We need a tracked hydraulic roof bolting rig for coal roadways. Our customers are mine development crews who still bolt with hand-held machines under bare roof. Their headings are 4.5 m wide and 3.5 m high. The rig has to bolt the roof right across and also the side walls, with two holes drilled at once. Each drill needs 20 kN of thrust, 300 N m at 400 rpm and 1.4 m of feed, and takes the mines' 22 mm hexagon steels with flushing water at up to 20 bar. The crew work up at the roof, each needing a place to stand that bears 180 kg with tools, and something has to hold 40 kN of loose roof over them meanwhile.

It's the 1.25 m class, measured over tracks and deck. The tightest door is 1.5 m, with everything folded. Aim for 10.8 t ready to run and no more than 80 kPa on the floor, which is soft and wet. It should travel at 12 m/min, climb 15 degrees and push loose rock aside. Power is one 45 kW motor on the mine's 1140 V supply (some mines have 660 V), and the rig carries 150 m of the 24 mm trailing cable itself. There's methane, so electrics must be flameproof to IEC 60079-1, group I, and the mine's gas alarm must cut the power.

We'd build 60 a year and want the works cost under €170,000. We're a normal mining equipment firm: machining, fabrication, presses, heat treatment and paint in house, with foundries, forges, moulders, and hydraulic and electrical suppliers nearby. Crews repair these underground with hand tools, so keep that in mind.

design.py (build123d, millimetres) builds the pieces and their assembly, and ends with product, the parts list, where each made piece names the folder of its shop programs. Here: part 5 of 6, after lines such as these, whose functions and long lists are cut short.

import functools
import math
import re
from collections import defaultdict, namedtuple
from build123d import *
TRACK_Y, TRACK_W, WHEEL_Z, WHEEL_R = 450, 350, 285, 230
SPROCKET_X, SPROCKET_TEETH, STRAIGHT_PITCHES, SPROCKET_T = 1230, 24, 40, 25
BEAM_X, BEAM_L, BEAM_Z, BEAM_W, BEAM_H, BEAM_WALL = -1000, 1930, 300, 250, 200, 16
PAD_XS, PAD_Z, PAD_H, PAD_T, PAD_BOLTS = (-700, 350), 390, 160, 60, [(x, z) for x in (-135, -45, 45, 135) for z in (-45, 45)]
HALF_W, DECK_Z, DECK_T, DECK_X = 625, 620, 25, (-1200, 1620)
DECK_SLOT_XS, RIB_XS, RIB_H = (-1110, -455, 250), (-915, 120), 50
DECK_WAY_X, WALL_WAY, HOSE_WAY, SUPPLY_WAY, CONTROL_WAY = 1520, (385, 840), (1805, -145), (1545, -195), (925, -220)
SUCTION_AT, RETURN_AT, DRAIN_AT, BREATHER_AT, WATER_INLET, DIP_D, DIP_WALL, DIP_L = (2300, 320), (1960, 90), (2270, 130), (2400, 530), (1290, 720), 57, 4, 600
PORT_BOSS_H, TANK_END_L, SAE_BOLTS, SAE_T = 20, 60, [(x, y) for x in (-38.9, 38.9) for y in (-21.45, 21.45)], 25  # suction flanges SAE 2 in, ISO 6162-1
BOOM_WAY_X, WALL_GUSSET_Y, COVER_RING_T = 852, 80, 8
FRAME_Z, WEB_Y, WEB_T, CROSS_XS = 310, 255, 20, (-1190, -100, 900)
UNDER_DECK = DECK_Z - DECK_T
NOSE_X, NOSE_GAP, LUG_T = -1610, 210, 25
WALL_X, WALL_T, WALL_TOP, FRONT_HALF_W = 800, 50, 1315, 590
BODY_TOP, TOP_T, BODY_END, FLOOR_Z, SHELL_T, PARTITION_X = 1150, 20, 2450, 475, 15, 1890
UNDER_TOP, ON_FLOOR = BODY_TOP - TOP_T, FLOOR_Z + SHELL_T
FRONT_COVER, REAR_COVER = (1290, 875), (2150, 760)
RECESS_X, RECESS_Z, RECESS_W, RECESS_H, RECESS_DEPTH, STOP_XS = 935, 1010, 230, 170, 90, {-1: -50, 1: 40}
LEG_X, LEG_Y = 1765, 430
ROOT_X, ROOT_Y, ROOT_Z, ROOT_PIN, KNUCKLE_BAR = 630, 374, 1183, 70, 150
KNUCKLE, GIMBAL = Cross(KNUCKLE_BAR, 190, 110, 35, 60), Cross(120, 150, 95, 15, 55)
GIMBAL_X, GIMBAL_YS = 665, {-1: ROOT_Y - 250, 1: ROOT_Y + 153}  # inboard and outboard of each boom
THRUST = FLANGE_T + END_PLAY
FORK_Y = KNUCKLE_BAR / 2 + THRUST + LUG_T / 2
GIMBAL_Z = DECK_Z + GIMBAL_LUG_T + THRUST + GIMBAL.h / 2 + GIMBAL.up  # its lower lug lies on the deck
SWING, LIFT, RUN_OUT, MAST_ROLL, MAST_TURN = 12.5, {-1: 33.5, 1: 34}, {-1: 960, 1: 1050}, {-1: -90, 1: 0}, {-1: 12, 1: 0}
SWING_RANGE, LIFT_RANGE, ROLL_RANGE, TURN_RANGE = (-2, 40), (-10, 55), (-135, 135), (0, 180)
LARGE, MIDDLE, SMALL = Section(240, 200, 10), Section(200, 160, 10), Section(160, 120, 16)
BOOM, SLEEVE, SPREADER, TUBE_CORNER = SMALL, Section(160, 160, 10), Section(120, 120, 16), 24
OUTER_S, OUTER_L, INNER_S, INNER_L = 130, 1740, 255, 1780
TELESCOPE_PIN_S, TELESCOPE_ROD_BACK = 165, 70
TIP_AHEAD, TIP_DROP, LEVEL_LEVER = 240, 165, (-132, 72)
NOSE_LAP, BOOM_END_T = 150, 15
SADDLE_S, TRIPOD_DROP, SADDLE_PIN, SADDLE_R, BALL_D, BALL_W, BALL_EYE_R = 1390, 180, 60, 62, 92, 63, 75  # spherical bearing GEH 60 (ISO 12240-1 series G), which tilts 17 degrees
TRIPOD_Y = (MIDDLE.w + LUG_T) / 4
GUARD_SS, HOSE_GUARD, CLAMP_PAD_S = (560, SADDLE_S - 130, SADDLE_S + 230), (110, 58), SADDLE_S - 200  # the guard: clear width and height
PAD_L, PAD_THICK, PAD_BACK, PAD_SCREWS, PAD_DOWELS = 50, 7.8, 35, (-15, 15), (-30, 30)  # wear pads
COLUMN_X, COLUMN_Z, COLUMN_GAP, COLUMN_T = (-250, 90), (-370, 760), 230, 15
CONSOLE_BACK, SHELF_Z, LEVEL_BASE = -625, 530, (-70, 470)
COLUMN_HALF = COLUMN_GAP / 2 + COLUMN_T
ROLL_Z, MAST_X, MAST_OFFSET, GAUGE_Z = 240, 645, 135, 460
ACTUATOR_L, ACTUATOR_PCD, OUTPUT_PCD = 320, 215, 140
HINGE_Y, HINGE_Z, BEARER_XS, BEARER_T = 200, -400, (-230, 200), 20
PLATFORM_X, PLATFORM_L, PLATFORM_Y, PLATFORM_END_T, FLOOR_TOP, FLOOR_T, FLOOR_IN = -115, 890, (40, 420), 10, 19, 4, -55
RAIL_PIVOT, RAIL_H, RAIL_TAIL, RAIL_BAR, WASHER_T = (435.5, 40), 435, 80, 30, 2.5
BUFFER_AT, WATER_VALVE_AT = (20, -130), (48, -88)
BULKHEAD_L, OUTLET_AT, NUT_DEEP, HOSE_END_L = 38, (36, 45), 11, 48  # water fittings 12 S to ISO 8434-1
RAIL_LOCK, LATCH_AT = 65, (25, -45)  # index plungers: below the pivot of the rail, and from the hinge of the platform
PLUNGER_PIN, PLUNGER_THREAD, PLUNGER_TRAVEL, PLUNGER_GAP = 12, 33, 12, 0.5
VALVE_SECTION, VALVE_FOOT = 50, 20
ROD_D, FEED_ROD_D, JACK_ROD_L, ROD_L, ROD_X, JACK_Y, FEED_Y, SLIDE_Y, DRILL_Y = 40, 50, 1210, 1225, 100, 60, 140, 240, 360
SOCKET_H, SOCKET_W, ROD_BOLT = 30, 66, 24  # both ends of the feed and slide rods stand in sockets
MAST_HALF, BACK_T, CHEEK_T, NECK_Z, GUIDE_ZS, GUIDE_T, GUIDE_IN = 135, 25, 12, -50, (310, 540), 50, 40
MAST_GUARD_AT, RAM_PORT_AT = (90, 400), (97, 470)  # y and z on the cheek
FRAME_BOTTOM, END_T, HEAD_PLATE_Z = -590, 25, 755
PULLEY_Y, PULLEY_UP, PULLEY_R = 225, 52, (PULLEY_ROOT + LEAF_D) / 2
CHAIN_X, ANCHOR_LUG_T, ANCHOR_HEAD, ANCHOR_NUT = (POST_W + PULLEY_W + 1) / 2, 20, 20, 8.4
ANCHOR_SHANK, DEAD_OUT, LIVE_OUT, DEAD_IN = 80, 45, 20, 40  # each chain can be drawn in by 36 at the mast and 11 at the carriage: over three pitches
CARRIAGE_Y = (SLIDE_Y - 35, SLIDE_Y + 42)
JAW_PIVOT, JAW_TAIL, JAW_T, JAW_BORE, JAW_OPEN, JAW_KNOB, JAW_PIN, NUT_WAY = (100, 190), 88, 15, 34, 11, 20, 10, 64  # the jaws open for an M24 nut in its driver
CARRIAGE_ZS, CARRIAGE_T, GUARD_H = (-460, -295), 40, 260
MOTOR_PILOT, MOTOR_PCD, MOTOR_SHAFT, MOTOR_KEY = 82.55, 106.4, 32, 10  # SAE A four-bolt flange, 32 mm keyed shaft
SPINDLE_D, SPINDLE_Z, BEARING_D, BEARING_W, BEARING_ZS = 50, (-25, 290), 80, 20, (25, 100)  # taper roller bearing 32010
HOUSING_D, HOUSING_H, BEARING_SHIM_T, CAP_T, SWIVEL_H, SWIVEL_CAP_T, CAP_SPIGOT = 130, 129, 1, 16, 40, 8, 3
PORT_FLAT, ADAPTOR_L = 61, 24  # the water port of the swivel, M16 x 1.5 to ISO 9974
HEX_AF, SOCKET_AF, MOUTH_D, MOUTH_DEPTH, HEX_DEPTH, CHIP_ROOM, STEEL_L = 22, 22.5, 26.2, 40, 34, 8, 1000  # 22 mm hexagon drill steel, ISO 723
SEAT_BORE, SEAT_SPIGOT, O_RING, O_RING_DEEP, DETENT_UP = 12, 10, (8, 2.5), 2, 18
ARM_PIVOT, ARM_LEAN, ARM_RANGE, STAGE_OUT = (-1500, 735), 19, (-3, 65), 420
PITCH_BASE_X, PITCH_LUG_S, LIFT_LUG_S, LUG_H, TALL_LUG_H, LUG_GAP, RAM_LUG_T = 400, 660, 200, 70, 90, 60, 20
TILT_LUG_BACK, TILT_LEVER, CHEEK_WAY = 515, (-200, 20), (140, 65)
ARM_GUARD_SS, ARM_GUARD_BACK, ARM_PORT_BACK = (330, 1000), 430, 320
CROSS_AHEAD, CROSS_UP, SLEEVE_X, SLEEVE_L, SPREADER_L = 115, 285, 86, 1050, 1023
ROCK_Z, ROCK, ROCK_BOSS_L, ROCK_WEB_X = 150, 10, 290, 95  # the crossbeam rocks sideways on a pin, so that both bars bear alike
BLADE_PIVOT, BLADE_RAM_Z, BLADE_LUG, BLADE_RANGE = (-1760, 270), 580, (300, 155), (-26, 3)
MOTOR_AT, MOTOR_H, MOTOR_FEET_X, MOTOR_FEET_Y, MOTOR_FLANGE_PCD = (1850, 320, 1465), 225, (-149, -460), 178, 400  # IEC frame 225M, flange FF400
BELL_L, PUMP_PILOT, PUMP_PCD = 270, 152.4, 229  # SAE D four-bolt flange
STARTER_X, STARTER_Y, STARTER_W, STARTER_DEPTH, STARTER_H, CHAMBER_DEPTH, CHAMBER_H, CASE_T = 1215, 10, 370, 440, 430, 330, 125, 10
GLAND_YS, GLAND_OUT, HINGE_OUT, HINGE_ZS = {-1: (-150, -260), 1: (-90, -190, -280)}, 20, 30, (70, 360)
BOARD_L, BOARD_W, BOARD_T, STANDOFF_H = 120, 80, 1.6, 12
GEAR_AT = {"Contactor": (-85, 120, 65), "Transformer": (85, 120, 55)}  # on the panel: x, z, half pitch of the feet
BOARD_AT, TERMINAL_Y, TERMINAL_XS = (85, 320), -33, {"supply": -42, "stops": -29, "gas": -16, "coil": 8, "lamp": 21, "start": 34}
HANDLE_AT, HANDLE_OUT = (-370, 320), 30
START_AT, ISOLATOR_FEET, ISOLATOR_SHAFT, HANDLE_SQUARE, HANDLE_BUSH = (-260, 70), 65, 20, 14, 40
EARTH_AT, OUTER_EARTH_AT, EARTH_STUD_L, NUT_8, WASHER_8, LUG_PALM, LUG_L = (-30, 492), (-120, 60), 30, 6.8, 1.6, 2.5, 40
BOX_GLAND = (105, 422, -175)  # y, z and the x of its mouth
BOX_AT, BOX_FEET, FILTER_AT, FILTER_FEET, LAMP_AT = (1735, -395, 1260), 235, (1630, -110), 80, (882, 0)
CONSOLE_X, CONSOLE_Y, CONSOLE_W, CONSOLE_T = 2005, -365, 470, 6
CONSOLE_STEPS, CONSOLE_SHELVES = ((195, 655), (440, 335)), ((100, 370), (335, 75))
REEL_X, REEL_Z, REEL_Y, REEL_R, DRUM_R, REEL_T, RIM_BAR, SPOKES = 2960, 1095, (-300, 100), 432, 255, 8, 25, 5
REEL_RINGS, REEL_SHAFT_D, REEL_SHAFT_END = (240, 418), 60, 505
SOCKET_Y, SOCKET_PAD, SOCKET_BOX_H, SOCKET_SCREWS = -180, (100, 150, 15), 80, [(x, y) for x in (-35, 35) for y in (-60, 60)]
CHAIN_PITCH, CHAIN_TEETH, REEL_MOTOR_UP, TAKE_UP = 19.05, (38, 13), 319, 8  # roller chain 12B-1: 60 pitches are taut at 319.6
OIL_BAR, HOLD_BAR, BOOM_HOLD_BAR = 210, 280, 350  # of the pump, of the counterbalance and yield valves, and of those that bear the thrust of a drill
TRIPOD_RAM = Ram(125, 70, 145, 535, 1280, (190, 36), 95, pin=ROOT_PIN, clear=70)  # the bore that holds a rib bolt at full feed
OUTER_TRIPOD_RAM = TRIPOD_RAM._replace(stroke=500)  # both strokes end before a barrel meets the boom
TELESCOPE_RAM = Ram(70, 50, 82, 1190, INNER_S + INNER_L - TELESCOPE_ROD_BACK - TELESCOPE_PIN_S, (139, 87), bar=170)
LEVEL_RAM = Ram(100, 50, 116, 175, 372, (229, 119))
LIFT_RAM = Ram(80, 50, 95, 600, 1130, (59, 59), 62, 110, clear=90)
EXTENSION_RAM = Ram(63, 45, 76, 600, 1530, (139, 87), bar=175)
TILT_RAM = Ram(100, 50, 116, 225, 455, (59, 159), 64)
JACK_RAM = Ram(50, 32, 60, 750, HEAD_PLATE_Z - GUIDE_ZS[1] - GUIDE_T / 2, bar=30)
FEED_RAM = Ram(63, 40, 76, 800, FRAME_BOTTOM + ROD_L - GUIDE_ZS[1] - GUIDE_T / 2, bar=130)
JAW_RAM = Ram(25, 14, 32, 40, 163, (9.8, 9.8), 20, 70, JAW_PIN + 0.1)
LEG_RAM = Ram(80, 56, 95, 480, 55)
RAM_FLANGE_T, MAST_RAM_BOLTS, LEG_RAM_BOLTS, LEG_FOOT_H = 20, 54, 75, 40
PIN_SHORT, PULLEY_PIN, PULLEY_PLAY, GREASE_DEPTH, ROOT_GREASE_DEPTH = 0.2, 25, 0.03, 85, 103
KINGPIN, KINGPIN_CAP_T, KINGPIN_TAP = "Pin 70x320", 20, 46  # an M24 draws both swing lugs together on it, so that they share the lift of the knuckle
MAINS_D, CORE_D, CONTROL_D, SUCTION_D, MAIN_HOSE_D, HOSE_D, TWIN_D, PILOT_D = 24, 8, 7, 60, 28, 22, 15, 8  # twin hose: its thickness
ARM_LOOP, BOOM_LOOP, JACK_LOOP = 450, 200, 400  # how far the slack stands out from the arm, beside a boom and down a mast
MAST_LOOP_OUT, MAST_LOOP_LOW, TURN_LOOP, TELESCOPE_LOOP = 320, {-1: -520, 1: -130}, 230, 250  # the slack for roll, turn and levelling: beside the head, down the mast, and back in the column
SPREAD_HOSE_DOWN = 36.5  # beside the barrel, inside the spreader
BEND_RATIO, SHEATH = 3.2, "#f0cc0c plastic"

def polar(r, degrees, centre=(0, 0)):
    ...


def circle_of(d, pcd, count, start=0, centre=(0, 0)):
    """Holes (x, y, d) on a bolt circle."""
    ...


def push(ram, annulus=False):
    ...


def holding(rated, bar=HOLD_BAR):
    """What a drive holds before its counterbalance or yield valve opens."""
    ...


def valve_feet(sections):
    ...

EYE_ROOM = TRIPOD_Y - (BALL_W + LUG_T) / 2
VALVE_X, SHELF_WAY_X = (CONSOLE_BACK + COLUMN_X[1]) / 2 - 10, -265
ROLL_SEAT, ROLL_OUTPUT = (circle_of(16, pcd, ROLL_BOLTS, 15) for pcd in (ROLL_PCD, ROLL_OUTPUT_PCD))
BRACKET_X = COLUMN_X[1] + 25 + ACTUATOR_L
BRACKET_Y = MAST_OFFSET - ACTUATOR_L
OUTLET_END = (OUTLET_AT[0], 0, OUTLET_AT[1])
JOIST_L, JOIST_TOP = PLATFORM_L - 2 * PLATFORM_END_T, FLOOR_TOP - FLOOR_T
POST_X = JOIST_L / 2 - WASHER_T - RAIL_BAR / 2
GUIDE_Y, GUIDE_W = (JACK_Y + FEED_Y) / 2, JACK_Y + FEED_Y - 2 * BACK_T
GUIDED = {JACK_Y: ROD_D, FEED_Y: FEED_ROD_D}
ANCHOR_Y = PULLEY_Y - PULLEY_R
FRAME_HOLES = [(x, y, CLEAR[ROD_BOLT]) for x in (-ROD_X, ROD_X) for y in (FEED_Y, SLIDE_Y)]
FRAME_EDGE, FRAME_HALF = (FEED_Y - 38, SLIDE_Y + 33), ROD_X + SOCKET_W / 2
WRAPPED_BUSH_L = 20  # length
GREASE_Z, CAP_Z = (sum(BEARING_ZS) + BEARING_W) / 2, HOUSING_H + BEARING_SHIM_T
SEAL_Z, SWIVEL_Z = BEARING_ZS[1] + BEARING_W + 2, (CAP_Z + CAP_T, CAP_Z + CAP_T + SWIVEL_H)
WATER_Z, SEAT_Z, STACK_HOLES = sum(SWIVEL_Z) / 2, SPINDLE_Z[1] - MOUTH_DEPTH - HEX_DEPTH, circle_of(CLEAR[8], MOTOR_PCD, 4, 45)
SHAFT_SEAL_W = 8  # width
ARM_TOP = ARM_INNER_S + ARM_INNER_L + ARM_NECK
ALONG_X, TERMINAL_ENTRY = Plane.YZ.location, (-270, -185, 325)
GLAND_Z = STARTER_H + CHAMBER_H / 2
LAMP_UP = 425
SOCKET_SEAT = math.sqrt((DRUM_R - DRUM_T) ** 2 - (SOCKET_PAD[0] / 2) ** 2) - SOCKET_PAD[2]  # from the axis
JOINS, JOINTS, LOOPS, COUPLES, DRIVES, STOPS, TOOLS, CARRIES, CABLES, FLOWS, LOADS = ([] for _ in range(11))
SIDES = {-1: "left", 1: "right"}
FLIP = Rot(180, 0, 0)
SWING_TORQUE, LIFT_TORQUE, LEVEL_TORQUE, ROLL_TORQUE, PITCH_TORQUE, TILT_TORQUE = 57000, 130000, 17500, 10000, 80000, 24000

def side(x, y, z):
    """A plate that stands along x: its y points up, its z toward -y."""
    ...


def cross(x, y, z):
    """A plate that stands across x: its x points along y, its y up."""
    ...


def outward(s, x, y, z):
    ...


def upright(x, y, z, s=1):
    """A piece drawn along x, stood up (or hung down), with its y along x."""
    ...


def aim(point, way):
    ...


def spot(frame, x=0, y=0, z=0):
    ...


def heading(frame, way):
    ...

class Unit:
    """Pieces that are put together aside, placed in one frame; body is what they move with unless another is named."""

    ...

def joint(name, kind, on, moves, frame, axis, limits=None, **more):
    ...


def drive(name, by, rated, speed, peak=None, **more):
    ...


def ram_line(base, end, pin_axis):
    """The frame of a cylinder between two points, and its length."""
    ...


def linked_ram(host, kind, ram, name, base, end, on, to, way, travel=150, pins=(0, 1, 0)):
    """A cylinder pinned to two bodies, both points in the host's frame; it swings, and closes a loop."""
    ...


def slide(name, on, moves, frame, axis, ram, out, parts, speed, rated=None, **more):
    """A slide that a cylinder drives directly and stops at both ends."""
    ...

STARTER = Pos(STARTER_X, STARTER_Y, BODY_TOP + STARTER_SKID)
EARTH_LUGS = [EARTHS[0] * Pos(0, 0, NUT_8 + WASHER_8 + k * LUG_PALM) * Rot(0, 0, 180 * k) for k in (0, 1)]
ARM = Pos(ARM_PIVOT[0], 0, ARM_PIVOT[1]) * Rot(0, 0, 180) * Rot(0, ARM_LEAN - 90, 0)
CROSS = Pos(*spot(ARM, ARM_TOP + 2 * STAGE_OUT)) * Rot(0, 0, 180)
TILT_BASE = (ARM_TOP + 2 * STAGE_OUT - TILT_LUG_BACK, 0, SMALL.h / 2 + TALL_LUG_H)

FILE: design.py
def frames(s):
    """The frames of one boom: knuckle, boom, head, roll and mast."""
    root = Pos(ROOT_X, s * ROOT_Y, ROOT_Z) * Rot(0, 0, 180 - s * SWING)
    boom = root * Pos(KNUCKLE.reach, 0, 0) * Rot(0, -LIFT[s], 0)
    head = boom * Pos(INNER_S + INNER_L + RUN_OUT[s] + TIP_AHEAD, 0, -TIP_DROP) * Rot(0, LIFT[s], 0)
    roll = head * Pos(0, 0, ROLL_Z) * Rot(MAST_ROLL[s], 0, 0)
    return root, boom, head, roll, roll * Pos(MAST_X, s * MAST_OFFSET, 0) * Rot(0, MAST_TURN[s], 0) * Rot(0, 0, 90 - 90 * s)


def gimbal_frame(s, y):
    ball = spot(frames(s)[1], SADDLE_S, -y * TRIPOD_Y, -TRIPOD_DROP)
    foot = (GIMBAL_X, s * GIMBAL_YS[y * s], GIMBAL_Z)
    return Pos(*foot) * Rot(0, 0, math.degrees(math.atan2(ball[1] - foot[1], ball[0] - foot[0]))), ball


def fit_cross_block(u, piece, pin_piece, c, frame, body, way_out=()):
    k, middle = Unit(body, frame, body), Pos(0, 0, -c.up)
    host = k.put(piece, middle * Pos(-c.end, 0, 0))
    k.bushes("Root bush", middle, c.h, host)
    k.bushes("Root bush", side(c.reach, 0, 0), c.w, host)
    u.add(k, "-x", 200)
    u.pin(pin_piece, frame * middle, cap_way=way_out, screw_then=way_out)


def fit_boom_root(u, s):
    n = SIDES[s]
    hand_hole = [(0, 0, -100), (PAD_XS[1] - GIMBAL_X, -s * GIMBAL_YS[-1], 0), (0, 0, -400)]  # the inner pin's cap and screw come up through the belly
    for y in (-1, 1):
        fit_cross_block(u, "Gimbal", "Pin 70x240", GIMBAL, gimbal_frame(s, y)[0], f"{n} {'outer' if y == s else 'inner'} gimbal", () if y == s else hand_hole)
    fit_cross_block(u, "Knuckle", KINGPIN, KNUCKLE, frames(s)[0], f"{n} knuckle")


SUPPORT_UP = {"support lift": LIFT_RAM.stroke - STAGE_OUT, "support extension": EXTENSION_RAM.stroke - STAGE_OUT}  # a boom runs right out only below the raised crossbeam


def fit_boom(u, s):
    n, out = SIDES[s], RUN_OUT[s]
    root, boom, head, *_ = frames(s)
    tip, mouth = INNER_S + INNER_L + out + TIP_AHEAD, OUTER_S + OUTER_L
    inner = Unit(f"{n} inner boom", boom, f"{n} inner boom")
    tube = inner.put("Inner boom", Pos(INNER_S + out, 0, 0))
    end = inner.put("Boom end", cross(tip - TIP_AHEAD + BOOM_END_T / 2, 0, 0), "+x", weld=tube)
    noses = [inner.put("Boom nose", side(tip, y * (BOOM.w / 2 + 10), -TIP_DROP), (0, y, 0), weld=[tube, end]) for y in (-1, 1)]
    inner.bushes("Big bush", side(tip, 0, -TIP_DROP), COLUMN_GAP - 2 * THRUST, inner.put("Tip boss", side(tip, 0, -TIP_DROP), "+y", 250, weld=noses))
    tail = Pos(INNER_S + out - PAD_L, 0, 0)
    inner.tail_pads(BOOM, tail, inner.put("Small tail", tail, "-x", weld=tube))
    telescope = inner.pair([("Telescope barrel", Pos(TELESCOPE_PIN_S, 0, 0), f"{n} boom"), ("Telescope rod", Pos(TELESCOPE_PIN_S + out, 0, 0), None)], "-x", 1800)
    inner.pin("Pin 40x160", side(TELESCOPE_PIN_S + TELESCOPE_RAM.closed + out, 0, 0))
    lever = (tip + LEVEL_LEVER[0], 0, LEVEL_LEVER[1] - TIP_DROP)
    level = linked_ram(inner, "Level", LEVEL_RAM, f"{n} level", spot(boom.inverse() * head, LEVEL_BASE[0], 0, LEVEL_BASE[1]), lever, f"{n} head", f"{n} inner boom", (1, 0, 2), 200)
    inner.pin("Pin 40x160", side(*lever))
    outer = Unit(f"{n} boom", boom, f"{n} boom")
    tube = outer.put("Outer boom", Pos(OUTER_S, 0, 0))
    for y in (-1, 1):
        outer.put("Boom cheek", side(0, y * FORK_Y, 0), (0, y, 0), weld=tube)
        saddle = outer.put("Boom saddle", side(SADDLE_S, y * (MIDDLE.w / 2 + 10), 0), (0, y, 0), weld=tube)
        outer.put("Saddle rim", side(SADDLE_S, y * (MIDDLE.w / 2 + 26), 0), (0, y, 0), weld=saddle)
    outer.put("Saddle rib", side(SADDLE_S, 0, 0), "-z", weld=tube)
    outer.put("Clamp pad", side(CLAMP_PAD_S, s * (MIDDLE.w / 2 + 6), 0), (0, s, 0), weld=tube)
    outer.put("Collar", cross(mouth - 10, 0, 0), "+x", weld=tube)
    for x in GUARD_SS:
        outer.put("Hose guard", cross(x, 0, MIDDLE.h / 2), weld=tube)
    outer.add(inner, "+x", 1750)
    outer.pin("Pin 40x210", side(TELESCOPE_PIN_S, 0, 0) * FLIP)
    outer.mouth_pads(MIDDLE, BOOM, Pos(mouth, 0, 0))
    tripod = {}
    for y in (-s, s):
        name, (gimbal, ball) = f"{n} {'outer' if y == s else 'inner'}", gimbal_frame(s, y)
        place, length = ram_line(spot(gimbal, GIMBAL.reach), ball, heading(gimbal, "+y"))
        kind, ram = ("Outer tripod", OUTER_TRIPOD_RAM) if y == s else ("Tripod", TRIPOD_RAM)
        stroke = length - ram.closed
        parts = [(f"{kind} barrel", place, f"{name} barrel"), (f"{kind} rod", place * Pos(stroke, 0, 0), f"{name} rod"), (f"{kind} ball", boom * side(SADDLE_S, -y * TRIPOD_Y, -TRIPOD_DROP), f"{n} boom")]
        ahead = tuple(300 * v for v in heading(gimbal, "+x"))
        tripod[y] = u.pair(parts, [ahead])
        u.pin("Pin 70x190", gimbal * outward(-s, GIMBAL.reach, 0, 0), f"{name} barrel", cap_way=[(0, 0, 130), ahead], then=[(0, 0, 130), ahead])
        joint(f"{name} gimbal", "hinge", "frame", f"{name} gimbal", gimbal, "+z")
        joint(f"{name} trunnion", "hinge", f"{name} gimbal", f"{name} barrel", place, "+y")
        joint(f"{name} stroke", "slide", f"{name} barrel", f"{name} rod", place, "+x", (-stroke, ram.stroke - stroke))
        LOOPS.append({"between": [f"{name} rod", f"{n} boom"], "at": ball, "type": "ball"})
    u.add(outer, [tuple(300 * v for v in heading(boom, "+x")), (0, 0, 70), (0, s * 900, 0)])
    u.pin("Pin 70x210", boom * outward(-s, 0, 0, 0), f"{n} boom")
    for y in (-1, 1):
        u.put("Eye spacer", boom * side(SADDLE_S, y * (LUG_T + EYE_ROOM) / 2, -TRIPOD_DROP), tuple(heading(boom, (-1, 0, -1))), body=f"{n} boom")
        u.put("Eye spacer", boom * side(SADDLE_S, y * (MIDDLE.w - EYE_ROOM) / 2, -TRIPOD_DROP), tuple(heading(boom, "-z")), body=f"{n} boom")
    u.pin("Pin 60x200", boom * outward(-s, SADDLE_S, 0, -TRIPOD_DROP), f"{n} boom")
    joint(f"{n} swing", "hinge", "frame", f"{n} knuckle", root, (0, 0, -s), [a - SWING for a in SWING_RANGE])
    joint(f"{n} lift", "hinge", f"{n} knuckle", f"{n} boom", boom, "-y", [a - LIFT[s] for a in LIFT_RANGE])
    slide(f"{n} telescope", f"{n} boom", f"{n} inner boom", boom * Pos(mouth, 0, 0), "+x", TELESCOPE_RAM, out, telescope, 80, 50000, after=SUPPORT_UP)
    joint(f"{n} level", "hinge", f"{n} inner boom", f"{n} head", head, "+y", [a - LIFT[s] for a in LIFT_RANGE])
    drive(f"{n} swing", tripod[-s], SWING_TORQUE, 5, holding(SWING_TORQUE, BOOM_HOLD_BAR), **{"with": f"{n} lift"})
    drive(f"{n} lift", tripod[s], LIFT_TORQUE, 4, holding(LIFT_TORQUE, BOOM_HOLD_BAR), **{"with": f"{n} swing"})
    drive(f"{n} level", level, LEVEL_TORQUE, 4, holding(LEVEL_TORQUE))


def fit_platform(head, name, y):
    place = Pos(PLATFORM_X, y * HINGE_Y, HINGE_Z) * Rot(0, 0, 90 - 90 * y)
    p = Unit(name, head.frame * place, name)
    joists = [p.put("Platform joist", Pos(-JOIST_L / 2, PLATFORM_Y[0] + 15, JOIST_TOP - 20))]
    beside = [(x, -1 if x > 0 else 1) for x in BEARER_XS]
    arms = [p.put("Platform arm", cross(y * (x + way * (BEARER_T / 2 + 8) - PLATFORM_X), 0, 0), "-z", weld=joists[0]) for x, way in beside]
    joists.append(p.put("Platform joist", Pos(-JOIST_L / 2, PLATFORM_Y[1] - 15, JOIST_TOP - 20), "+y", weld=arms))
    for s in (-1, 1):
        p.put("Platform end", cross(s * (PLATFORM_L - PLATFORM_END_T) / 2, 0, 0), (s, 0, 0), weld=joists)
    floor = p.put("Platform floor", Pos(0, 0, FLOOR_TOP - FLOOR_T / 2), weld=joists + arms)
    pivot = Pos(0, *RAIL_PIVOT)
    r = Unit(f"{name} rail", p.frame * pivot, f"{name} rail")
    top = r.put("Top rail", Pos(-POST_X - RAIL_BAR / 2, 0, RAIL_H - RAIL_BAR / 2))
    posts = [r.put("Rail post", upright(x, 0, -RAIL_TAIL), "-z", weld=top) for x in (-POST_X, POST_X, 0)]
    p.add(r, "+y")
    locks = {f"{name} rail lock {k}": PLUNGER_TRAVEL for k in (1, 2)}
    for s, lock in zip((-1, 1), locks):
        end = pivot * aim((s * PLATFORM_L / 2, 0, 0), (s, 0, 0))
        p.put("Friction washer", end * Pos(0, 0, -PLATFORM_END_T - WASHER_T), "+y", 60)
        p.screws("Bolt M12x60", [end])
        p.put("Nut M12", end * Pos(0, 0, -PLATFORM_END_T - WASHER_T - RAIL_BAR) * FLIP, (-s, 0, 0), 25)
        rail_pin = p.plunger(lock, Pos(0, 0, -RAIL_LOCK) * end, PLATFORM_END_T + WASHER_T - PLUNGER_GAP)
    head.add(p, (0, y, 0))
    for x, way in beside:
        face = aim((x - way * BEARER_T / 2, y * HINGE_Y, HINGE_Z), (-way, 0, 0))
        head.screws("Bolt M16x60", [face])
        head.put("Nut M16", face * Pos(0, 0, -BEARER_T - 16) * FLIP, [(way * 30, 0, 0), (0, 0, -150)])
    buffer = head.screws("Buffer", [outward(y, BUFFER_AT[0], y * COLUMN_HALF, BUFFER_AT[1])])[0]
    latch_pin = head.plunger(f"{name} latch", aim((BEARER_XS[1] + BEARER_T / 2, y * (HINGE_Y + LATCH_AT[0]), HINGE_Z + LATCH_AT[1]), "+x"), BEARER_T)
    joint(f"{name} rail", "hinge", name, f"{name} rail", r.frame, "+x", (0, 90), holds_by=[rail_pin, posts[1]], after=locks)
    joint(name, "hinge", head.body, name, p.frame, "+x", (0, 90), holds_by=[latch_pin, arms[1]], after={**locks, f"{name} rail": 90, f"{name} latch": PLUNGER_TRAVEL})
    STOPS.append({"joint": name, "at": 90, "between": [floor, buffer]})
    return floor, arms[0]


def fit_drill_head(c, s, drill, turning):
    """The spindle in its housing, under the bearing cap and the water swivel."""
    sp = Unit(turning, c.frame * drill, turning)
    spindle = sp.put("Spindle", Location())
    sp.put("Steel seat", Pos(0, 0, SEAT_Z), press=spindle)
    sp.put("Seat ring", Pos(0, 0, SEAT_Z - O_RING_DEEP / 2))
    for place, way in ((Pos(0, 0, BEARING_ZS[0]), "-z"), (Pos(0, 0, BEARING_ZS[1] + BEARING_W) * FLIP, "+z")):
        JOINS.append([sp.pair([("Bearing cup", place, c.body), ("Bearing cone", place, None)], way, 200)[1], spindle, "press"])
    h, mirrored = Unit(f"{turning} housing", sp.frame, c.body), Rot(0, 0, 45 * s - 45)
    h.put("Spindle housing", mirrored)
    h.screws("Grease nipple", [mirrored * aim((*polar(HOUSING_D / 2, -45), GREASE_Z), (1, -1, 0))])
    h.add(sp, "+z", 180)
    h.put("Bearing shim", Pos(0, 0, CAP_Z - BEARING_SHIM_T / 2), travel=180)
    k = Unit(f"{turning} cap", sp.frame, c.body)
    k.put("Shaft seal", Pos(0, 0, SEAL_Z + SHAFT_SEAL_W) * FLIP, "-z", 20, press=k.put("Bearing cap", Location()))
    h.add(k, "+z", 180)
    w = Unit(f"{turning} swivel", sp.frame, c.body)
    facing = Rot(0, 0, 90 + 90 * s)
    swivel = w.put("Water swivel", facing)
    w.put("Water seal", Pos(0, 0, SWIVEL_Z[0] + CAP_SPIGOT), "-z", 20, press=swivel)
    w.put("Water seal", Pos(0, 0, SWIVEL_Z[1] - CAP_SPIGOT) * FLIP, "+z", 20, press=swivel)
    h.add(w, "+z", 180)
    h.put("Swivel cap", Location())
    h.screws("Screw M8x80", [Pos(x, y, SWIVEL_Z[1] + SWIVEL_CAP_T) for x, y, _ in STACK_HOLES])
    port = facing * aim((PORT_FLAT, 0, WATER_Z), "+x")
    h.screws("Water adaptor", [port])
    h.screws("Water hose end", [port * Pos(0, 0, ADAPTOR_L)])
    c.add(h, "+z", 250)
    motor = c.pair([("Orbital motor", drill * Pos(0, 0, -CARRIAGE_T), None), ("Orbital shaft", drill * Pos(0, 0, -CARRIAGE_T), turning)], "-z", 250)
    c.screws("Screw M12x80", [drill * Pos(x, y, -CARRIAGE_T - 18) * FLIP for x, y, _ in circle_of(12, MOTOR_PCD, 4, 45)])
    joint(turning, "hinge", c.body, turning, sp.frame, "+z")
    drive(turning, motor, 350, 3000, 420, brake=False)
    TOOLS.append({"on": spindle, "at": spot(sp.frame, 0, 0, SPINDLE_Z[1]), "payload_kg": 30})
    LOADS.append({"on": spindle, "newtons": round(push(FEED_RAM) / 2), "way": heading(sp.frame, "-z"), "at": spot(sp.frame, 0, 0, SEAT_Z)})
    inlet = spot(sp.frame * port, 0, 0, ADAPTOR_L + HOSE_END_L - 10)
    FLOWS.append({"of": "water", "bar": 20, "in": inlet, "out": spot(sp.frame, 0, 0, SEAT_Z + STEEL_L - 15), "bore": 3})


JAW_Z = HEAD_PLATE_Z - (JAW_T + 1) / 2
JAW_RAM_AT = (JAW_PIVOT[1] - JAW_TAIL, JAW_Z - JAW_T / 2 - 5)


def fit_jaws(m, n):
    """The head plate with the two jaws under it, which one cylinder opens; a finger in a fork keeps them in step."""
    j, (x, y) = Unit(f"{n} head plate", m.frame, f"{n} head plate"), JAW_PIVOT
    j.put("Head plate", Pos(0, 0, HEAD_PLATE_Z + END_T / 2))
    j.screws("Limit valve", [Pos(0, FEED_Y, HEAD_PLATE_Z) * FLIP])
    jaws = {1: f"{n} finger jaw", -1: f"{n} fork jaw"}
    halves = [j.put(piece, Pos(s * x, y, JAW_Z), "-z", 50, body=jaws[s]) for s, piece in ((1, "Finger jaw"), (-1, "Fork jaw"))]
    j.screws("Jaw screw", [Pos(s * x, y, HEAD_PLATE_Z) * FLIP for s in jaws])
    ram = linked_ram(j, "Jaw", JAW_RAM, f"{n} jaw", (-x, *JAW_RAM_AT), (x, *JAW_RAM_AT), jaws[-1], jaws[1], "-z", 50, (0, 0, 1))
    for s, body in jaws.items():
        j.screws("Eye screw", [Pos(s * x, JAW_RAM_AT[0], JAW_Z - JAW_T / 2) * FLIP], body)
    m.add(j, "+z")
    joint(f"{n} jaws", "hinge", j.body, jaws[1], m.frame * Pos(x, y, JAW_Z), "-z", (0, JAW_OPEN))
    joint(jaws[-1], "hinge", j.body, jaws[-1], m.frame * Pos(-x, y, JAW_Z), "+z")
    COUPLES.append({"follows": jaws[-1], "drive": f"{n} jaws", "ratio": 0.975, "between": halves[::-1]})  # a gear of one tooth
    drive(f"{n} jaws", ram, 300, 20, 400)

# The faces that the leaf chains leave, upward over the top pulleys and downward round the bottom ones
DEAD_FACES = {1: GUIDE_ZS[1] - DEAD_IN, -1: GUIDE_ZS[0] + DEAD_IN}
LIVE_FACES = {1: CARRIAGE_ZS[1] + CARRIAGE_T / 2, -1: CARRIAGE_ZS[0] - CARRIAGE_T / 2}


def fit_anchors(u, y, z, way, lug_t=0):
    """Two chain anchors with their lock nuts: screwed into a block, or drawn up through lugs by a second nut."""
    faces = [aim((x, y, z), (0, 0, way)) for x in (-CHAIN_X, CHAIN_X)]
    u.screws("Nut M10", faces)
    u.screws("Chain anchor", [face * Pos(0, 0, DEAD_OUT if lug_t else LIVE_OUT) for face in faces])
    if lug_t:
        u.screws("Nut M10", [face * Pos(0, 0, -lug_t) * FLIP for face in faces], then=[(0, 250, 0)], reach=ANCHOR_SHANK - DEAD_OUT - lug_t + 2)


def fit_slide_bushes(u, host, t, x, z, rods, then=()):
    """In each bore of a block t thick: a bush between two wipers, and a grease nipple in the side."""
    for y, d in rods.items():
        kind, centre = "Feed" if d == FEED_ROD_D else "Small", Pos(x * ROD_X, y, z)
        u.put(f"{kind} bush", centre, [(0, 0, t), *then], press=host)
        for way in (-1, 1):
            u.put(f"{kind} wiper", centre * aim((0, 0, way * t / 2), (0, 0, way)), (0, 0, way), 10, press=host)
        u.screws("Grease nipple", [aim((x * MAST_HALF, y, z), (x, 0, 0))])


def fit_mast(u, s):
    n, frame = SIDES[s], frames(s)[4]
    m = Unit(f"{n} mast", frame, f"{n} mast")
    back = m.put("Mast back", side(0, BACK_T / 2, 0))
    blocks = {(x, z): m.put("Guide block", Pos(x * GUIDE_IN, GUIDE_Y, z) * Rot(0, 90 - 90 * x, 0), "+y", weld=back) for x in (-1, 1) for z in GUIDE_ZS}
    cheeks = {x: m.put("Mast cheek", cross(x * (MAST_HALF + CHEEK_T / 2), 0, 0), "+y", 200, weld=[back, *(blocks[x, z] for z in GUIDE_ZS)]) for x in (-1, 1)}
    m.put("Hose guard", Pos(-s * (MAST_HALF + CHEEK_T), *MAST_GUARD_AT) * Rot(0, 0, 90 * s), (-s, 0, 0), weld=cheeks[-s])
    for x in (-1, 1):
        post = m.put("Anchor post", upright(x * (GUIDE_IN + 12.5), BACK_T + GUIDE_W - 12.5, GUIDE_ZS[0] + GUIDE_T / 2), "+y", weld=[blocks[x, z] for z in GUIDE_ZS])
        for way, z in DEAD_FACES.items():
            m.put("Anchor lug", Pos(x * CHAIN_X, BACK_T + GUIDE_W, z - way * ANCHOR_LUG_T / 2) * Rot(0, 0, 90), "+y", weld=post)
    for (x, z), host in blocks.items():
        fit_slide_bushes(m, host, GUIDE_T, x, z, GUIDED, [(0, 250, 0)])
    seat, rams = GUIDE_ZS[1] + GUIDE_T / 2, {}
    for kind, y, body in (("Jack", JACK_Y, f"{n} head plate"), ("Feed", FEED_Y, f"{n} feed frame")):
        rams[kind] = m.pair([(f"{kind} barrel", upright(0, y, seat), None), (f"{kind} rod", upright(0, y, seat), body)], "+z", 950)
        m.screws("Screw M10x40", [Pos(x, y, seat + RAM_FLANGE_T) for x in (-MAST_RAM_BOLTS, MAST_RAM_BOLTS)])
    for way, z in DEAD_FACES.items():
        fit_anchors(m, ANCHOR_Y, z, way, ANCHOR_LUG_T)
    ends, feed = [], f"{n} feed frame"
    for piece, z, way in (("Feed bottom", FRAME_BOTTOM, 1), ("Feed top", FRAME_BOTTOM + ROD_L, -1)):
        e, axle = Unit(f"{n} {piece.lower()}", frame, feed), Pos(0, PULLEY_Y, z + way * PULLEY_UP)
        end_plate = e.put(piece, Pos(0, 0, z - way * END_T / 2))
        e.put("Pulley post", upright(0, PULLEY_Y, z, way), (0, 0, way), weld=end_plate)
        for x in (-ROD_X, ROD_X):
            e.put("Rod socket", Pos(x, FRAME_EDGE[0], z + way * SOCKET_H / 2) * Rot(0, 0, 90), (0, 0, way), weld=end_plate)
        for x in (-1, 1):
            place = axle * cross(x * CHAIN_X, 0, 0)
            w = Unit(f"{e.name} pulley {x + 2}", frame * place, feed)
            w.put("Pulley bush", Pos(0, 0, -WRAPPED_BUSH_L / 2), "+z", 30, press=w.put("Pulley", Location()))
            e.add(w, (0, 0, way), 100)
        e.pin("Pin 25x120", axle * ALONG_X)
        e.screws("Set screw", [axle * aim((0, 0, way * (PULLEY_PIN / 2 + 16)), (0, 0, way))])
        ends.append(e)
    for x in (-ROD_X, ROD_X):
        m.put("Frame rod", Pos(x, FEED_Y, FRAME_BOTTOM), "+z", ROD_L, body=feed)
    m.add(ends[0], "-z")
    for x in (-ROD_X, ROD_X):
        m.put("Slide rod", Pos(x, SLIDE_Y, FRAME_BOTTOM), "+z", 50, body=feed)
    m.screws("Rod bolt", [Pos(x, y, FRAME_BOTTOM - END_T) * FLIP for x, y, _ in FRAME_HOLES], feed)
    c = Unit(f"{n} carriage", frame, f"{n} carriage")
    low, high = CARRIAGE_ZS
    shelf = c.put("Drill shelf", Pos(0, 0, low))
    web = c.put("Carriage web", side(0, SLIDE_Y - 5, (low + high) / 2), weld=shelf)
    upper = c.put("Carriage block", Pos(-MAST_HALF, sum(CARRIAGE_Y) / 2, high), weld=web)
    c.put("Drill guard", Pos(0, 0, low + 20), "+y", 200, weld=shelf)
    for host, z in ((shelf, low), (upper, high)):
        for x in (-1, 1):
            fit_slide_bushes(c, host, CARRIAGE_T, x, z, {SLIDE_Y: ROD_D})
    for way, z in LIVE_FACES.items():
        fit_anchors(c, PULLEY_Y + PULLEY_R, z, way)
    drill, turning = Pos(0, DRILL_Y, low + CARRIAGE_T / 2), f"{n} spindle"
    fit_drill_head(c, s, drill, turning)
    m.add(c, "+z", 1400)
    m.add(ends[1], "+z")
    m.screws("Rod bolt", [Pos(x, y, FRAME_BOTTOM + ROD_L + END_T) for x, y, _ in FRAME_HOLES], feed)
    m.screws("Bolt M16x50", [Pos(0, FEED_Y, FRAME_BOTTOM + ROD_L + END_T)], feed)
    jack = f"{n} head plate"
    for x in (-ROD_X, ROD_X):
        m.put("Mast rod", Pos(x, JACK_Y, HEAD_PLATE_Z - JACK_ROD_L), "+z", JACK_ROD_L, body=jack)
    top = HEAD_PLATE_Z + END_T
    m.screws("Stud", [Pos(x, JACK_Y, top + 27) for x in (-ROD_X, ROD_X)], jack)
    fit_jaws(m, n)
    m.screws("Spike", [Pos(x, JACK_Y, top) for x in (-ROD_X, ROD_X)], jack)
    m.screws("Bolt M16x50", [Pos(0, JACK_Y, top)], jack)
    m.put("Drill steel", drill * Pos(0, 0, SEAT_Z), "+z", STEEL_L + 20, body=turning)
    detent = drill * aim((0, SOCKET_AF / 2, SEAT_Z + DETENT_UP), "-y")
    m.pair([("Detent body", detent, turning), ("Detent ball", detent, turning)], [(0, 20, 0), (0, 0, 150)])
    u.add(m, [tuple(5 * v for v in heading(frame, "+y")), tuple(600 * v for v in heading(frames(s)[2], "+x"))])
    u.screws("Screw M16x50", [frame * aim((x, BACK_T, z), "+y") for x, z, _ in circle_of(16, OUTPUT_PCD, 4, 45)], m.body, then=[[800 * v for v in heading(frame, "-z")]], reach=52)
    slide(f"{n} jack", m.body, jack, frame * Pos(0, JACK_Y, seat), "+z", JACK_RAM, 0, rams["Jack"], 100, 5000)
    slide(f"{n} feed", m.body, feed, frame * Pos(0, FEED_Y, seat), "+z", FEED_RAM, 0, rams["Feed"], 42, 40000, after={f"{n} jack": JACK_RAM.stroke})
    joint(f"{n} carriage", "slide", feed, c.body, frame * Pos(0, SLIDE_Y, low), "+z", (0, FEED_RAM.stroke))
    COUPLES.append({"follows": f"{n} carriage", "drive": f"{n} feed", "ratio": 1, "cable": True})


def fit_head(u, s):
    n = SIDES[s]
    _, _, frame, roll, _ = frames(s)
    h = Unit(f"{n} head", frame, f"{n} head")
    low, top = COLUMN_Z
    foot = h.put("Head foot", Pos(0, 0, low - 7.5))
    for x in BEARER_XS:
        h.put("Bearer", cross(x, 0, HINGE_Z), "-z", weld=foot)
    front = h.put("Head front", cross(COLUMN_X[1] - 10, 0, 0), weld=foot)
    shelf = h.put("Head shelf", Pos(0, 0, SHELF_Z - 5), weld=front)
    back = h.put("Head back", cross(CONSOLE_BACK + 5, 0, 0), "-x", weld=shelf)
    walls = [h.put("Head side", side(0, y * (COLUMN_GAP + COLUMN_T) / 2, 0), (0, y, 0), weld=[foot, front, shelf, back]) for y in (-1, 1)]
    h.put("Hood", cross((CONSOLE_BACK + COLUMN_X[1]) / 2, 0, top), weld=walls)
    h.put("Hood tail", cross(CONSOLE_BACK - 45, 0, top), "-x", weld=walls)
    h.put("Actuator seat", cross(COLUMN_X[1] + 12.5, 0, ROLL_Z), "+x", weld=front)
    for y in (-1, 1):
        h.put("Toe board", side(0, y * (COLUMN_HALF - 2), low), "+x", 250, weld=foot)
    h.put("Head valve", Pos(VALVE_X, 0, SHELF_Z), "+x", 720)
    h.screws("Screw M10x30", [Pos(VALVE_X + x, y, SHELF_Z + VALVE_FOOT) for x, y in valve_feet(10)], then=[(0, 300, 0)])
    tap = Pos(*WATER_VALVE_AT, SHELF_Z)
    h.put("Water valve", tap, [(0, 0, BULKHEAD_L + 2), (200, 0, 0)])
    h.put("Thin nut", tap * Pos(0, 0, -10) * FLIP, [(0, 0, -BULKHEAD_L), (-800, 0, 0)])
    h.screws("Water hose end", [tap * Pos(0, 0, -BULKHEAD_L) * FLIP], then=[(-800, 0, 0)])
    h.screws("Water hose end", [tap * aim(OUTLET_END, "+x")])
    h.screws("Stop button", [aim((CONSOLE_BACK, 0, SHELF_Z + 80), "-x")])
    h.screws("Gauge", [cross(COLUMN_X[1], 0, GAUGE_Z)])
    for y in (-1, 1):
        name = f"{n} {'inner' if y == s else 'outer'} platform"
        floor, arm = fit_platform(h, name, y)
        STOPS.append({"joint": name, "at": 0, "between": [arm, foot]})
        if y != s:
            CARRIES.append({"on": [floor], "newtons": 2000})
    seat = cross(COLUMN_X[1] + 25, 0, ROLL_Z)
    turned_seat = frame.inverse() * roll * cross(COLUMN_X[1] + 25, 0, 0)
    rolling = h.pair([("Roll housing", seat, None), ("Roll shaft", turned_seat, f"{n} bracket")], "+x")
    for way in (-1, 1):
        h.screws("Screw M16x45", [seat * Pos(y, z, 25) for y, z, _ in ROLL_SEAT if way * y > 0], then=[(0, 300 * way, 0)])
    u.add(h, tuple(heading(frame, "+x")), 850)
    u.pin("Pin 50x260", frame * outward(-s, 0, 0, 0), h.body)
    u.pin("Pin 40x260", frame * outward(-s, LEVEL_BASE[0], 0, LEVEL_BASE[1]), h.body)
    k = Unit(f"{n} bracket", roll * Rot(90 - 90 * s, 0, 0), f"{n} bracket")
    wall = k.put("Bracket side", side(MAST_X, BRACKET_Y - 12.5, 0))
    back = k.put("Bracket back", cross(BRACKET_X + 12.5, 0, 0), "+y", weld=wall)
    for z in (-107, 107):
        k.put("Bracket gusset", Pos(BRACKET_X + 25, BRACKET_Y, z), "+x", weld=[wall, back])
    u.add(k, tuple(heading(frame, "+x")))
    u.screws("Screw M16x50", [k.frame * cross(BRACKET_X + 25, y, z) for y, z, _ in ROLL_OUTPUT], k.body)
    seat = k.frame * upright(MAST_X, BRACKET_Y, 0)
    turning = u.pair([("Actuator housing", seat, k.body), ("Actuator shaft", seat * Rot(0, 0, s * MAST_TURN[s]), f"{n} mast")], tuple(heading(frame, "+x")), 300)
    u.screws("Screw M16x45", [seat * Pos(x, y, 25) for x, y, _ in circle_of(16, ACTUATOR_PCD, 6)], k.body)
    joint(f"{n} roll", "hinge", h.body, k.body, roll * Pos(BRACKET_X, 0, 0), "+x", [a - MAST_ROLL[s] for a in ROLL_RANGE])
    joint(f"{n} turn", "hinge", k.body, f"{n} mast", roll * Pos(MAST_X, s * MAST_OFFSET, 0), "+y", [a - MAST_TURN[s] for a in TURN_RANGE])
    drive(f"{n} roll", rolling, ROLL_TORQUE, 15, holding(ROLL_TORQUE, BOOM_HOLD_BAR))
    drive(f"{n} turn", turning, 4000, 15, 4600)
    fit_mast(u, s)


# ---- Cables and hoses. Most have the machine's yellow in their sheath or spiral guard.
WORLD = Location()


def on(body, frame, *points):
    return [(body, Vector(spot(frame, *point))) for point in points]


def fixed(*points):
    return on("frame", WORLD, *points)


def cable(d, corners, finish=SHEATH, bend_d=None):
    """A run from corner to corner (body, point), with a bend at each; in a bundle all bend like the thickest, bend_d."""
    ways = [(b - a).normalized() for (_, a), (_, b) in zip(corners, corners[1:])]
    points = [(*corners[0], ways[0])]
    for (body, corner), before, after in zip(corners[1:], ways, ways[1:]):
        tangent = BEND_RATIO * (bend_d or d) * math.tan(math.radians(before.get_angle(after)) / 2)
        points += [(body, corner - before * tangent, before), (body, corner + after * tangent, after)]
    points.append((*corners[-1], ways[-1]))
    points = [p for p, q in zip(points, points[1:]) if (p[1] - q[1]).length > 2] + points[-1:]
    CABLES.append({"d": d, "finish": finish, "through": [[body, [round(v, 2) for v in p], [round(v, 4) for v in way]] for body, p, way in points]})


def lane(corners, frame, *offset):
    """One line of a bundle: beside its middle by an offset in the frame at the first corner, and so round every bend."""
    ways = [(b - a).normalized() for (_, a), (_, b) in zip(corners, corners[1:])]
    offset, line = (frame * Pos(*offset)).position - frame.position, []
    for (body, corner), before, after in zip(corners, ways[:1] + ways, ways + ways[-1:]):
        mitred = offset - before * offset.dot(after) / (1 + before.dot(after))
        line.append((body, corner + mitred))
        offset = mitred - after * mitred.dot(after)
    return line


def level(corner, z):
    """The point plumb above or below a corner."""
    body, point = corner
    return [(body, Vector(point.X, point.Y, z))]


def lay_electrics():
    inside = lambda *points: on("frame", STARTER, *points)
    reel = Pos(REEL_X, 0, REEL_Z)
    cable(MAINS_D, on("reel", reel, (0, SOCKET_Y, SOCKET_BOX_H - SOCKET_SEAT - 16), (0, SOCKET_Y, 0), (0, REEL_SHAFT_END + 2, 0)))
    (motor_gland, main_gland, gas_gland), (lamp_gland, stop_gland) = GLAND_YS[1], GLAND_YS[-1]
    top, out, (switch_y, switch_z) = BODY_TOP + 25, STARTER_W / 2 + 145, HANDLE_AT
    rear = on("frame", reel, (0, 560, -100), (0, 560, -215)) + fixed((BODY_END + 90, 590, REEL_Z - 215), (BODY_END + 90, 590, top), (2130, 590, top), (2130, -10, top), (1850, -10, top + 70), (1850, -10, 990))
    cable(MAINS_D, rear + inside((out, main_gland, -200), (out, main_gland, GLAND_Z), (-70, main_gland, GLAND_Z), (-70, main_gland, switch_z), (-70, switch_y + 60, switch_z)))
    entry = Vector(MOTOR_AT) + TERMINAL_ENTRY
    cable(MAINS_D, inside((-39, -180, 120), (-39, -290, 120), (10, -290, 290), (10, motor_gland, 320), (10, motor_gland, GLAND_Z), (out, motor_gland, GLAND_Z)) + fixed(entry - (0, 145, 0), entry))
    for lug, way in zip(EARTH_LUGS, (1, -1)):
        x, y, z = spot(lug, LUG_L, 0, CORE_D / 2 + 0.5)
        breakout = [(x + 90, y, z), (x + 90, motor_gland, z)] if way > 0 else [(x - 35, y, z), (x - 35, main_gland + 60, z), (20, main_gland + 60, z), (20, main_gland, z)]
        cable(CORE_D, inside((x, y, z), *breakout), "#58a838 plastic")
    for x in (GEAR_AT["Contactor"][0] + dx for dx in (-46, 0, 46)):
        cable(CORE_D, inside((x, switch_y, switch_z - 50), (x, switch_y, 215), (x, -150, 215), (x, -150, 140)), "black rubber")
    cable(CONTROL_D, inside((-25, switch_y, 290), (60, switch_y, 290), (60, switch_y, 120), (60, -130, 120)), "black rubber")
    y, z = -2 * CASE_T - STANDOFF_H - BOARD_T - CONTROL_D / 2, BOARD_AT[1] + TERMINAL_Y
    xs = {name: BOARD_AT[0] + x + 2.5 for name, x in TERMINAL_XS.items()}
    lead = lambda name, down, *points: inside((xs[name], y, z), (xs[name], y, down), *((xs[name], *p) for p in points))
    cable(CONTROL_D, lead("supply", 145), "black rubber")
    cable(CONTROL_D, lead("coil", 235, (-85, 200)) + inside((-25, -85, 200), (-25, -85, 170)), "black rubber")
    cable(CONTROL_D, lead("start", 220, (START_AT[0], 220), START_AT) + inside((CASE_T - STARTER_W / 2, *START_AT)), "black rubber")
    box_y, box_z, box_x = BOX_GLAND
    box = on("frame", Pos(*BOX_AT), (box_x - 25, box_y, box_z), (box_x, box_y, box_z))
    cable(CONTROL_D, lead("gas", 250, (-235, 250), (-235, GLAND_Z)) + inside((130, gas_gland, GLAND_Z), (out - 55, gas_gland, GLAND_Z)) + box)
    leave = lambda name, gland, dy: lead(name, 250, (gland, 250), (gland, GLAND_Z)) + inside((CONTROL_WAY[0] - STARTER_X, gland, GLAND_Z)) + fixed(*((CONTROL_WAY[0], CONTROL_WAY[1] + dy, h) for h in (BODY_TOP + 100, UNDER_TOP - 60)))
    cable(CONTROL_D, leave("lamp", lamp_gland, 10) + on("frame", Pos(*LAMP_AT, 0), (10, 25, UNDER_TOP - 60), (10, 25, BODY_TOP + LAMP_UP + 45)))
    cable(CONTROL_D, leave("stops", stop_gland, -10) + stop_lead(1, 5)[::-1])
    cable(CONTROL_D, stop_lead(-1, 5)[:1] + fixed(*((RECESS_X + x, RECESS_BACK + 28, RECESS_Z + 15) for x in STOP_XS.values())) + stop_lead(1, 0)[:1])


RECESS_BACK = SHELL_T - FRONT_HALF_W + RECESS_DEPTH + 10


def stop_lead(s, up):
    return fixed(*((RECESS_X + STOP_XS[s], RECESS_BACK + y, RECESS_Z + 10 + up) for y in (0, 45)))


def lay_body_hoses():
    port, head, ferrule = BELL_L + MOTOR_AT[0], BODY_TOP + 500, BODY_TOP + PORT_BOSS_H + TANK_END_L
    cable(MAIN_HOSE_D, fixed((port + 250, MOTOR_AT[1] - 135, MOTOR_AT[2]), (port + 250, 30, MOTOR_AT[2]), (1950, 30, MOTOR_AT[2]), (1820, -25, head), (FILTER_FACE, -25, head)))
    cable(MAIN_HOSE_D, on("frame", COOLER, (0, 180, 200), (0, 180, 330)) + fixed((1765, 0, 950), (1765, 0, ferrule + 95), (*RETURN_AT, ferrule + 95), (*RETURN_AT, ferrule)))
    cable(TWIN_D, fixed((DRAIN_AT[0], MOTOR_AT[1] - 107, MOTOR_AT[2] - 40), (*DRAIN_AT, MOTOR_AT[2] - 40), (*DRAIN_AT, ferrule)))
    cable(PILOT_D, fixed((FILTER_FACE, -25, head + 35), (1850, -25, head + 35), (port + 200, 150, MOTOR_AT[2] + 130), (port + 200, MOTOR_AT[1] - 35, MOTOR_AT[2] + 130)))
    cable(TWIN_D, fixed((WATER_INLET[0], FRONT_HALF_W - BULKHEAD_L - HOSE_END_L, WATER_INLET[1]), (WATER_INLET[0], 380, WATER_INLET[1])))
    ways, end = [], CONSOLE_Y + 165
    for k, (x, z) in enumerate(CONSOLE_SHELVES):
        x, z = CONSOLE_X + x, BODY_TOP + z
        drop = [(1790, -165, head), (1790, -165, z + 130), (2150, end, z + 130)] if k else []
        cable(HOSE_D, fixed((FILTER_FACE, end + 35 * k, head), *drop, (x - 62, end, z + 130)))
        drop = [(1820, -165, head + 30), (1820, -165, z + 160), (2150, end, z + 160)] if k else []
        cable(PILOT_D, fixed((FILTER_FACE, end + 35 * k, head + 30), *drop, (x - 62, end, z + 160)))
        y = -140 + 30 * k
        cable(HOSE_D, fixed((x - 62, end, z + 70), (1960, end + 10, z + 70), (1850, y, z + 70), (1850, y, 930 + 30 * k)) + on("frame", COOLER, (12, -192 + 24 * k, 310 + 30 * k), (12, -192 + 24 * k, 200)))
        run, fall, under = BODY_TOP + 55 - 30 * k, 1770 + 45 * k, 470 - 40 * k
        for section in (j - 2.5 for j in range(6)):
            y, y_way = CONSOLE_Y + section * VALVE_SECTION, -230 + section * 20
            ways.append([(x, y, z), (x, y, run), (CONSOLE_X - 25, y_way, run), (fall, y_way, run), (fall, y_way, 895 - 30 * k), *((DECK_WAY_X - 20 + 40 * k, section * 20, h) for h in (895 - 30 * k, under))])
    left_spread, right_spread, pitch, lift, tilt, extension, left_leg, left_track, blade, right_track, right_leg, reel = ways
    for s, leg, track in ((-1, left_leg, left_track), (1, right_leg, right_track)):
        cable(TWIN_D, fixed(*leg[:4], (*leg[3][:2], 780), (LEG_X, s * (LEG_Y - LEG_RAM.tube / 2), 780)))
        cable(TWIN_D, fixed(*track, (SPROCKET_X, s * 100, WHEEL_Z), (SPROCKET_X, s * (TRACK_Y - BEAM_W / 2 - 75), WHEEL_Z)))
    cable(TWIN_D, fixed(*reel[:3], (1930, -140, BODY_TOP + 25), (1930, -40, BODY_TOP + 60), (2200, -40, BODY_TOP + 60), (2200, 450, BODY_TOP + 60), (2720, 450, BODY_TOP + 60), (2720, 450, REEL_Z + REEL_MOTOR_UP + 50), (REEL_X - 24, 450, REEL_Z + REEL_MOTOR_UP + 50)))
    cable(TWIN_D, fixed(*blade, (-1300, -10, 430), (-1500, 0, 385), (-1740, 0, 385)) + on("blade barrel", WORLD, (-1760, 0, 480), (-1760, 0, BLADE_RAM_Z - 35)))
    cable(TWIN_D, fixed(*pitch, (DECK_SLOT_XS[2], *pitch[-1][1:])) + on("pitch barrel", WORLD, (DECK_SLOT_XS[2], pitch[-1][1], 706)))
    lay_support_hoses(lift, extension, tilt, {-1: left_spread, 1: right_spread})


def lay_support_hoses(lift, extension, tilt, spreads):
    """Up through the front slot of the deck and along the guards on the side of the arm, with a loop that both stages draw out."""
    arm = lambda body, *points: on(body, ARM, *points)
    front = -LARGE.h / 2 - LUG_H
    cable(TWIN_D, fixed(*lift, (CROSS_XS[0] - 60, *lift[-1][1:])) + arm("frame", (-230, 0, -110)) + arm("outer arm", (0, 0, -110), (100, 0, front), (LIFT_LUG_S - 35, 0, front)))
    top, low, high = ARM_TOP + 2 * STAGE_OUT, -(LARGE.w + HOSE_GUARD[1]) / 2, -(SMALL.w + HOSE_GUARD[1]) / 2
    near, far, port = ARM_GUARD_SS[1], top - ARM_GUARD_BACK, top - ARM_PORT_BACK
    down = arm("outer arm", (ARM_GUARD_SS[0], low, 0), (200, low, 0)) + fixed((DECK_SLOT_XS[0], -low, DECK_Z + 200), (DECK_SLOT_XS[0], -low, UNDER_DECK))
    loop = arm("outer arm", (near, low, 0), (near + 130, low, 0)) + arm("middle arm", (near + 380, low, -ARM_LOOP), (far - 380, low, -ARM_LOOP)) + arm("inner arm", (far - 130, high, 0), (far + 20, high, 0))

    def run(way, z):
        rise = lane(down, ARM, 0, 0, z)[:0:-1]
        return fixed(*way, (rise[0][1].X, *way[-1][1:])) + rise[1:] + lane(loop, ARM, 0, 0, z)

    cable(TWIN_D, run(extension, -10) + arm("inner arm", (port, high, -10), (port, -EXTENSION_RAM.rod / 2, -10)))
    barrel = ram_line(spot(ARM, *TILT_BASE), spot(CROSS, TILT_LEVER[0], 0, TILT_LEVER[1]), (0, 1, 0))[0]
    cable(TWIN_D, run(tilt, 30) + arm("inner arm", (far + 90, high, 30)) + on("tilt barrel", barrel, (175, 130, 0), (175, TILT_RAM.tube / 2, 0)))
    way_x, way_z = CHEEK_WAY
    for s, way in spreads.items():
        x, z, mouth, end = CROSS_AHEAD + s * SLEEVE_X, -10 - 20 * s, CROSS_UP + SLEEVE.h / 2 - SPREAD_HOSE_DOWN, s * (SLEEVE_L / 2 + 55)
        below = [(way_x, -200, way_z - 110), (way_x, -200, way_z), (way_x, 240, way_z)] if s > 0 else [(x, -200, way_z), (x, -290, way_z)]
        beside = arm("inner arm", (port + 40, high, z), (top - 130, -150, z)) + on("cross head", CROSS, *below)
        cable(TWIN_D, run(way, z) + beside + on("crossbeam", CROSS, (x, s * 420, ROCK_Z + 40), (x, end, ROCK_Z + 40), (x, end, mouth), (x, s * (SLEEVE_L / 2 - 45), mouth)))


FILTER_FACE, COOLER = FILTER_AT[0] + 62, Pos(FRONT_COVER[0], 0, DECK_Z)


def lay_boom_hoses(s):
    """One bundle lies in the guards on the boom. It arches over the front wall, and hangs beside the boom in a loop that the telescope draws out."""
    n = SIDES[s]
    _, boom, head, *_ = frames(s)
    at_head, along = lambda *points: on(f"{n} head", head, *points), lambda *points: on(f"{n} boom", boom, *points)
    up, y, under = (MIDDLE.h + HOSE_GUARD[1]) / 2, s * BOOM_LOOP, SHELF_Z - 100
    back = along((GUARD_SS[0], 0, up), (GUARD_SS[0] - 90, 0, up)) + fixed((BOOM_WAY_X, s * ROOT_Y, WALL_TOP + 310), (BOOM_WAY_X, s * ROOT_Y, BODY_TOP))
    loop = along((GUARD_SS[2], 0, up), (GUARD_SS[2] + 120, 0, up + 5), (GUARD_SS[2] + 170, y, up + 15)) + on(f"{n} inner boom", head, (-950, y, -600), (-820, y, 0))
    loop += at_head((-740, 0, under), (SHELF_WAY_X, 0, under), (SHELF_WAY_X, 0, SHELF_Z))

    def run(z, *offset):
        """From the height z in the body to the head."""
        rise = lane(back, boom, 0, *offset)[:0:-1]
        return level(rise[0], z) + rise[1:] + lane(loop, boom, 0, *offset)

    supply = lambda y, z: fixed((FILTER_FACE, y, BODY_TOP + 475), (1790, y, BODY_TOP + 475), (1790, y, z), (1400, y, z))
    past_rib = lambda corners: fixed(corners[0][1] + (230, 0, 0)) + corners
    cable(MAIN_HOSE_D, supply(-90 + 20 * s, 1020) + past_rib(run(1020, 15 * s, -13)))
    cable(MAIN_HOSE_D, on("frame", COOLER, (-15, s * 15 - 180, 200), (-15, s * 15 - 180, 330)) + past_rib(run(950, -15 * s, -13)))
    cable(PILOT_D, supply(-90 + 50 * s, 1040) + past_rib(run(1060, 22 * s, 12)), bend_d=MAIN_HOSE_D)
    x, y = WATER_VALVE_AT
    cable(TWIN_D, on("frame", COOLER, (-87, s * 360, 100), (-220, s * 360, 100)) + run(720, -26 * s, 12)[:-2] + at_head((-640, -26 * s, under + 65), (-450, y, under + 65), (-270, y, under - 80), (x, y, under - 80), (x, y, SHELF_Z - BULKHEAD_L - HOSE_END_L)), bend_d=MAIN_HOSE_D)
    button = at_head((CONSOLE_BACK + 40, 90, SHELF_Z - 65), *((CONSOLE_BACK + x, y, SHELF_Z + 80) for x, y in ((40, 90), (40, 0), (10, 0))))
    cable(CONTROL_D, stop_lead(s, -5) + fixed((1015 + 30 * s, RECESS_BACK + 45, 1100), (1015 + 30 * s, s * ROOT_Y, 1100)) + run(1100, 0, 18)[:-2] + button)
    for y in (-1, 1):
        gimbal, ball = gimbal_frame(s, -y)
        barrel = ram_line(spot(gimbal, GIMBAL.reach), ball, heading(gimbal, "+y"))[0]
        start = on(f"{n} {'outer' if y != s else 'inner'} barrel", barrel, (TRIPOD_RAM.neck + 90, 0, TRIPOD_RAM.tube / 2 + 30), (TRIPOD_RAM.neck + 90, 0, 190))
        cable(TWIN_D, start + along((GUARD_SS[0] - 90, y * 170, up - 14), (GUARD_SS[0] - 90, y * 45, up - 14)) + lane(loop, boom, 0, y * 45, -14))
    end = INNER_S + INNER_L + RUN_OUT[s]
    cable(TWIN_D, at_head((-190, -25, SHELF_Z), (-190, -25, 330), (-190 - TELESCOPE_LOOP, -25, 330)) + on(f"{n} inner boom", boom, (end + BOOM_END_T + 20, -25, 0), (end - TELESCOPE_ROD_BACK + 35, -25, 0)))
    cable(TWIN_D, at_head((-190, 25, SHELF_Z), (-190, 25, 380)) + on(f"{n} level barrel", head, (-148, 25, 340)))
    cable(CORE_D, at_head((5, 0, SHELF_Z), (5, 0, GAUGE_Z), (COLUMN_X[1] - 10, 0, GAUGE_Z)), "black rubber")
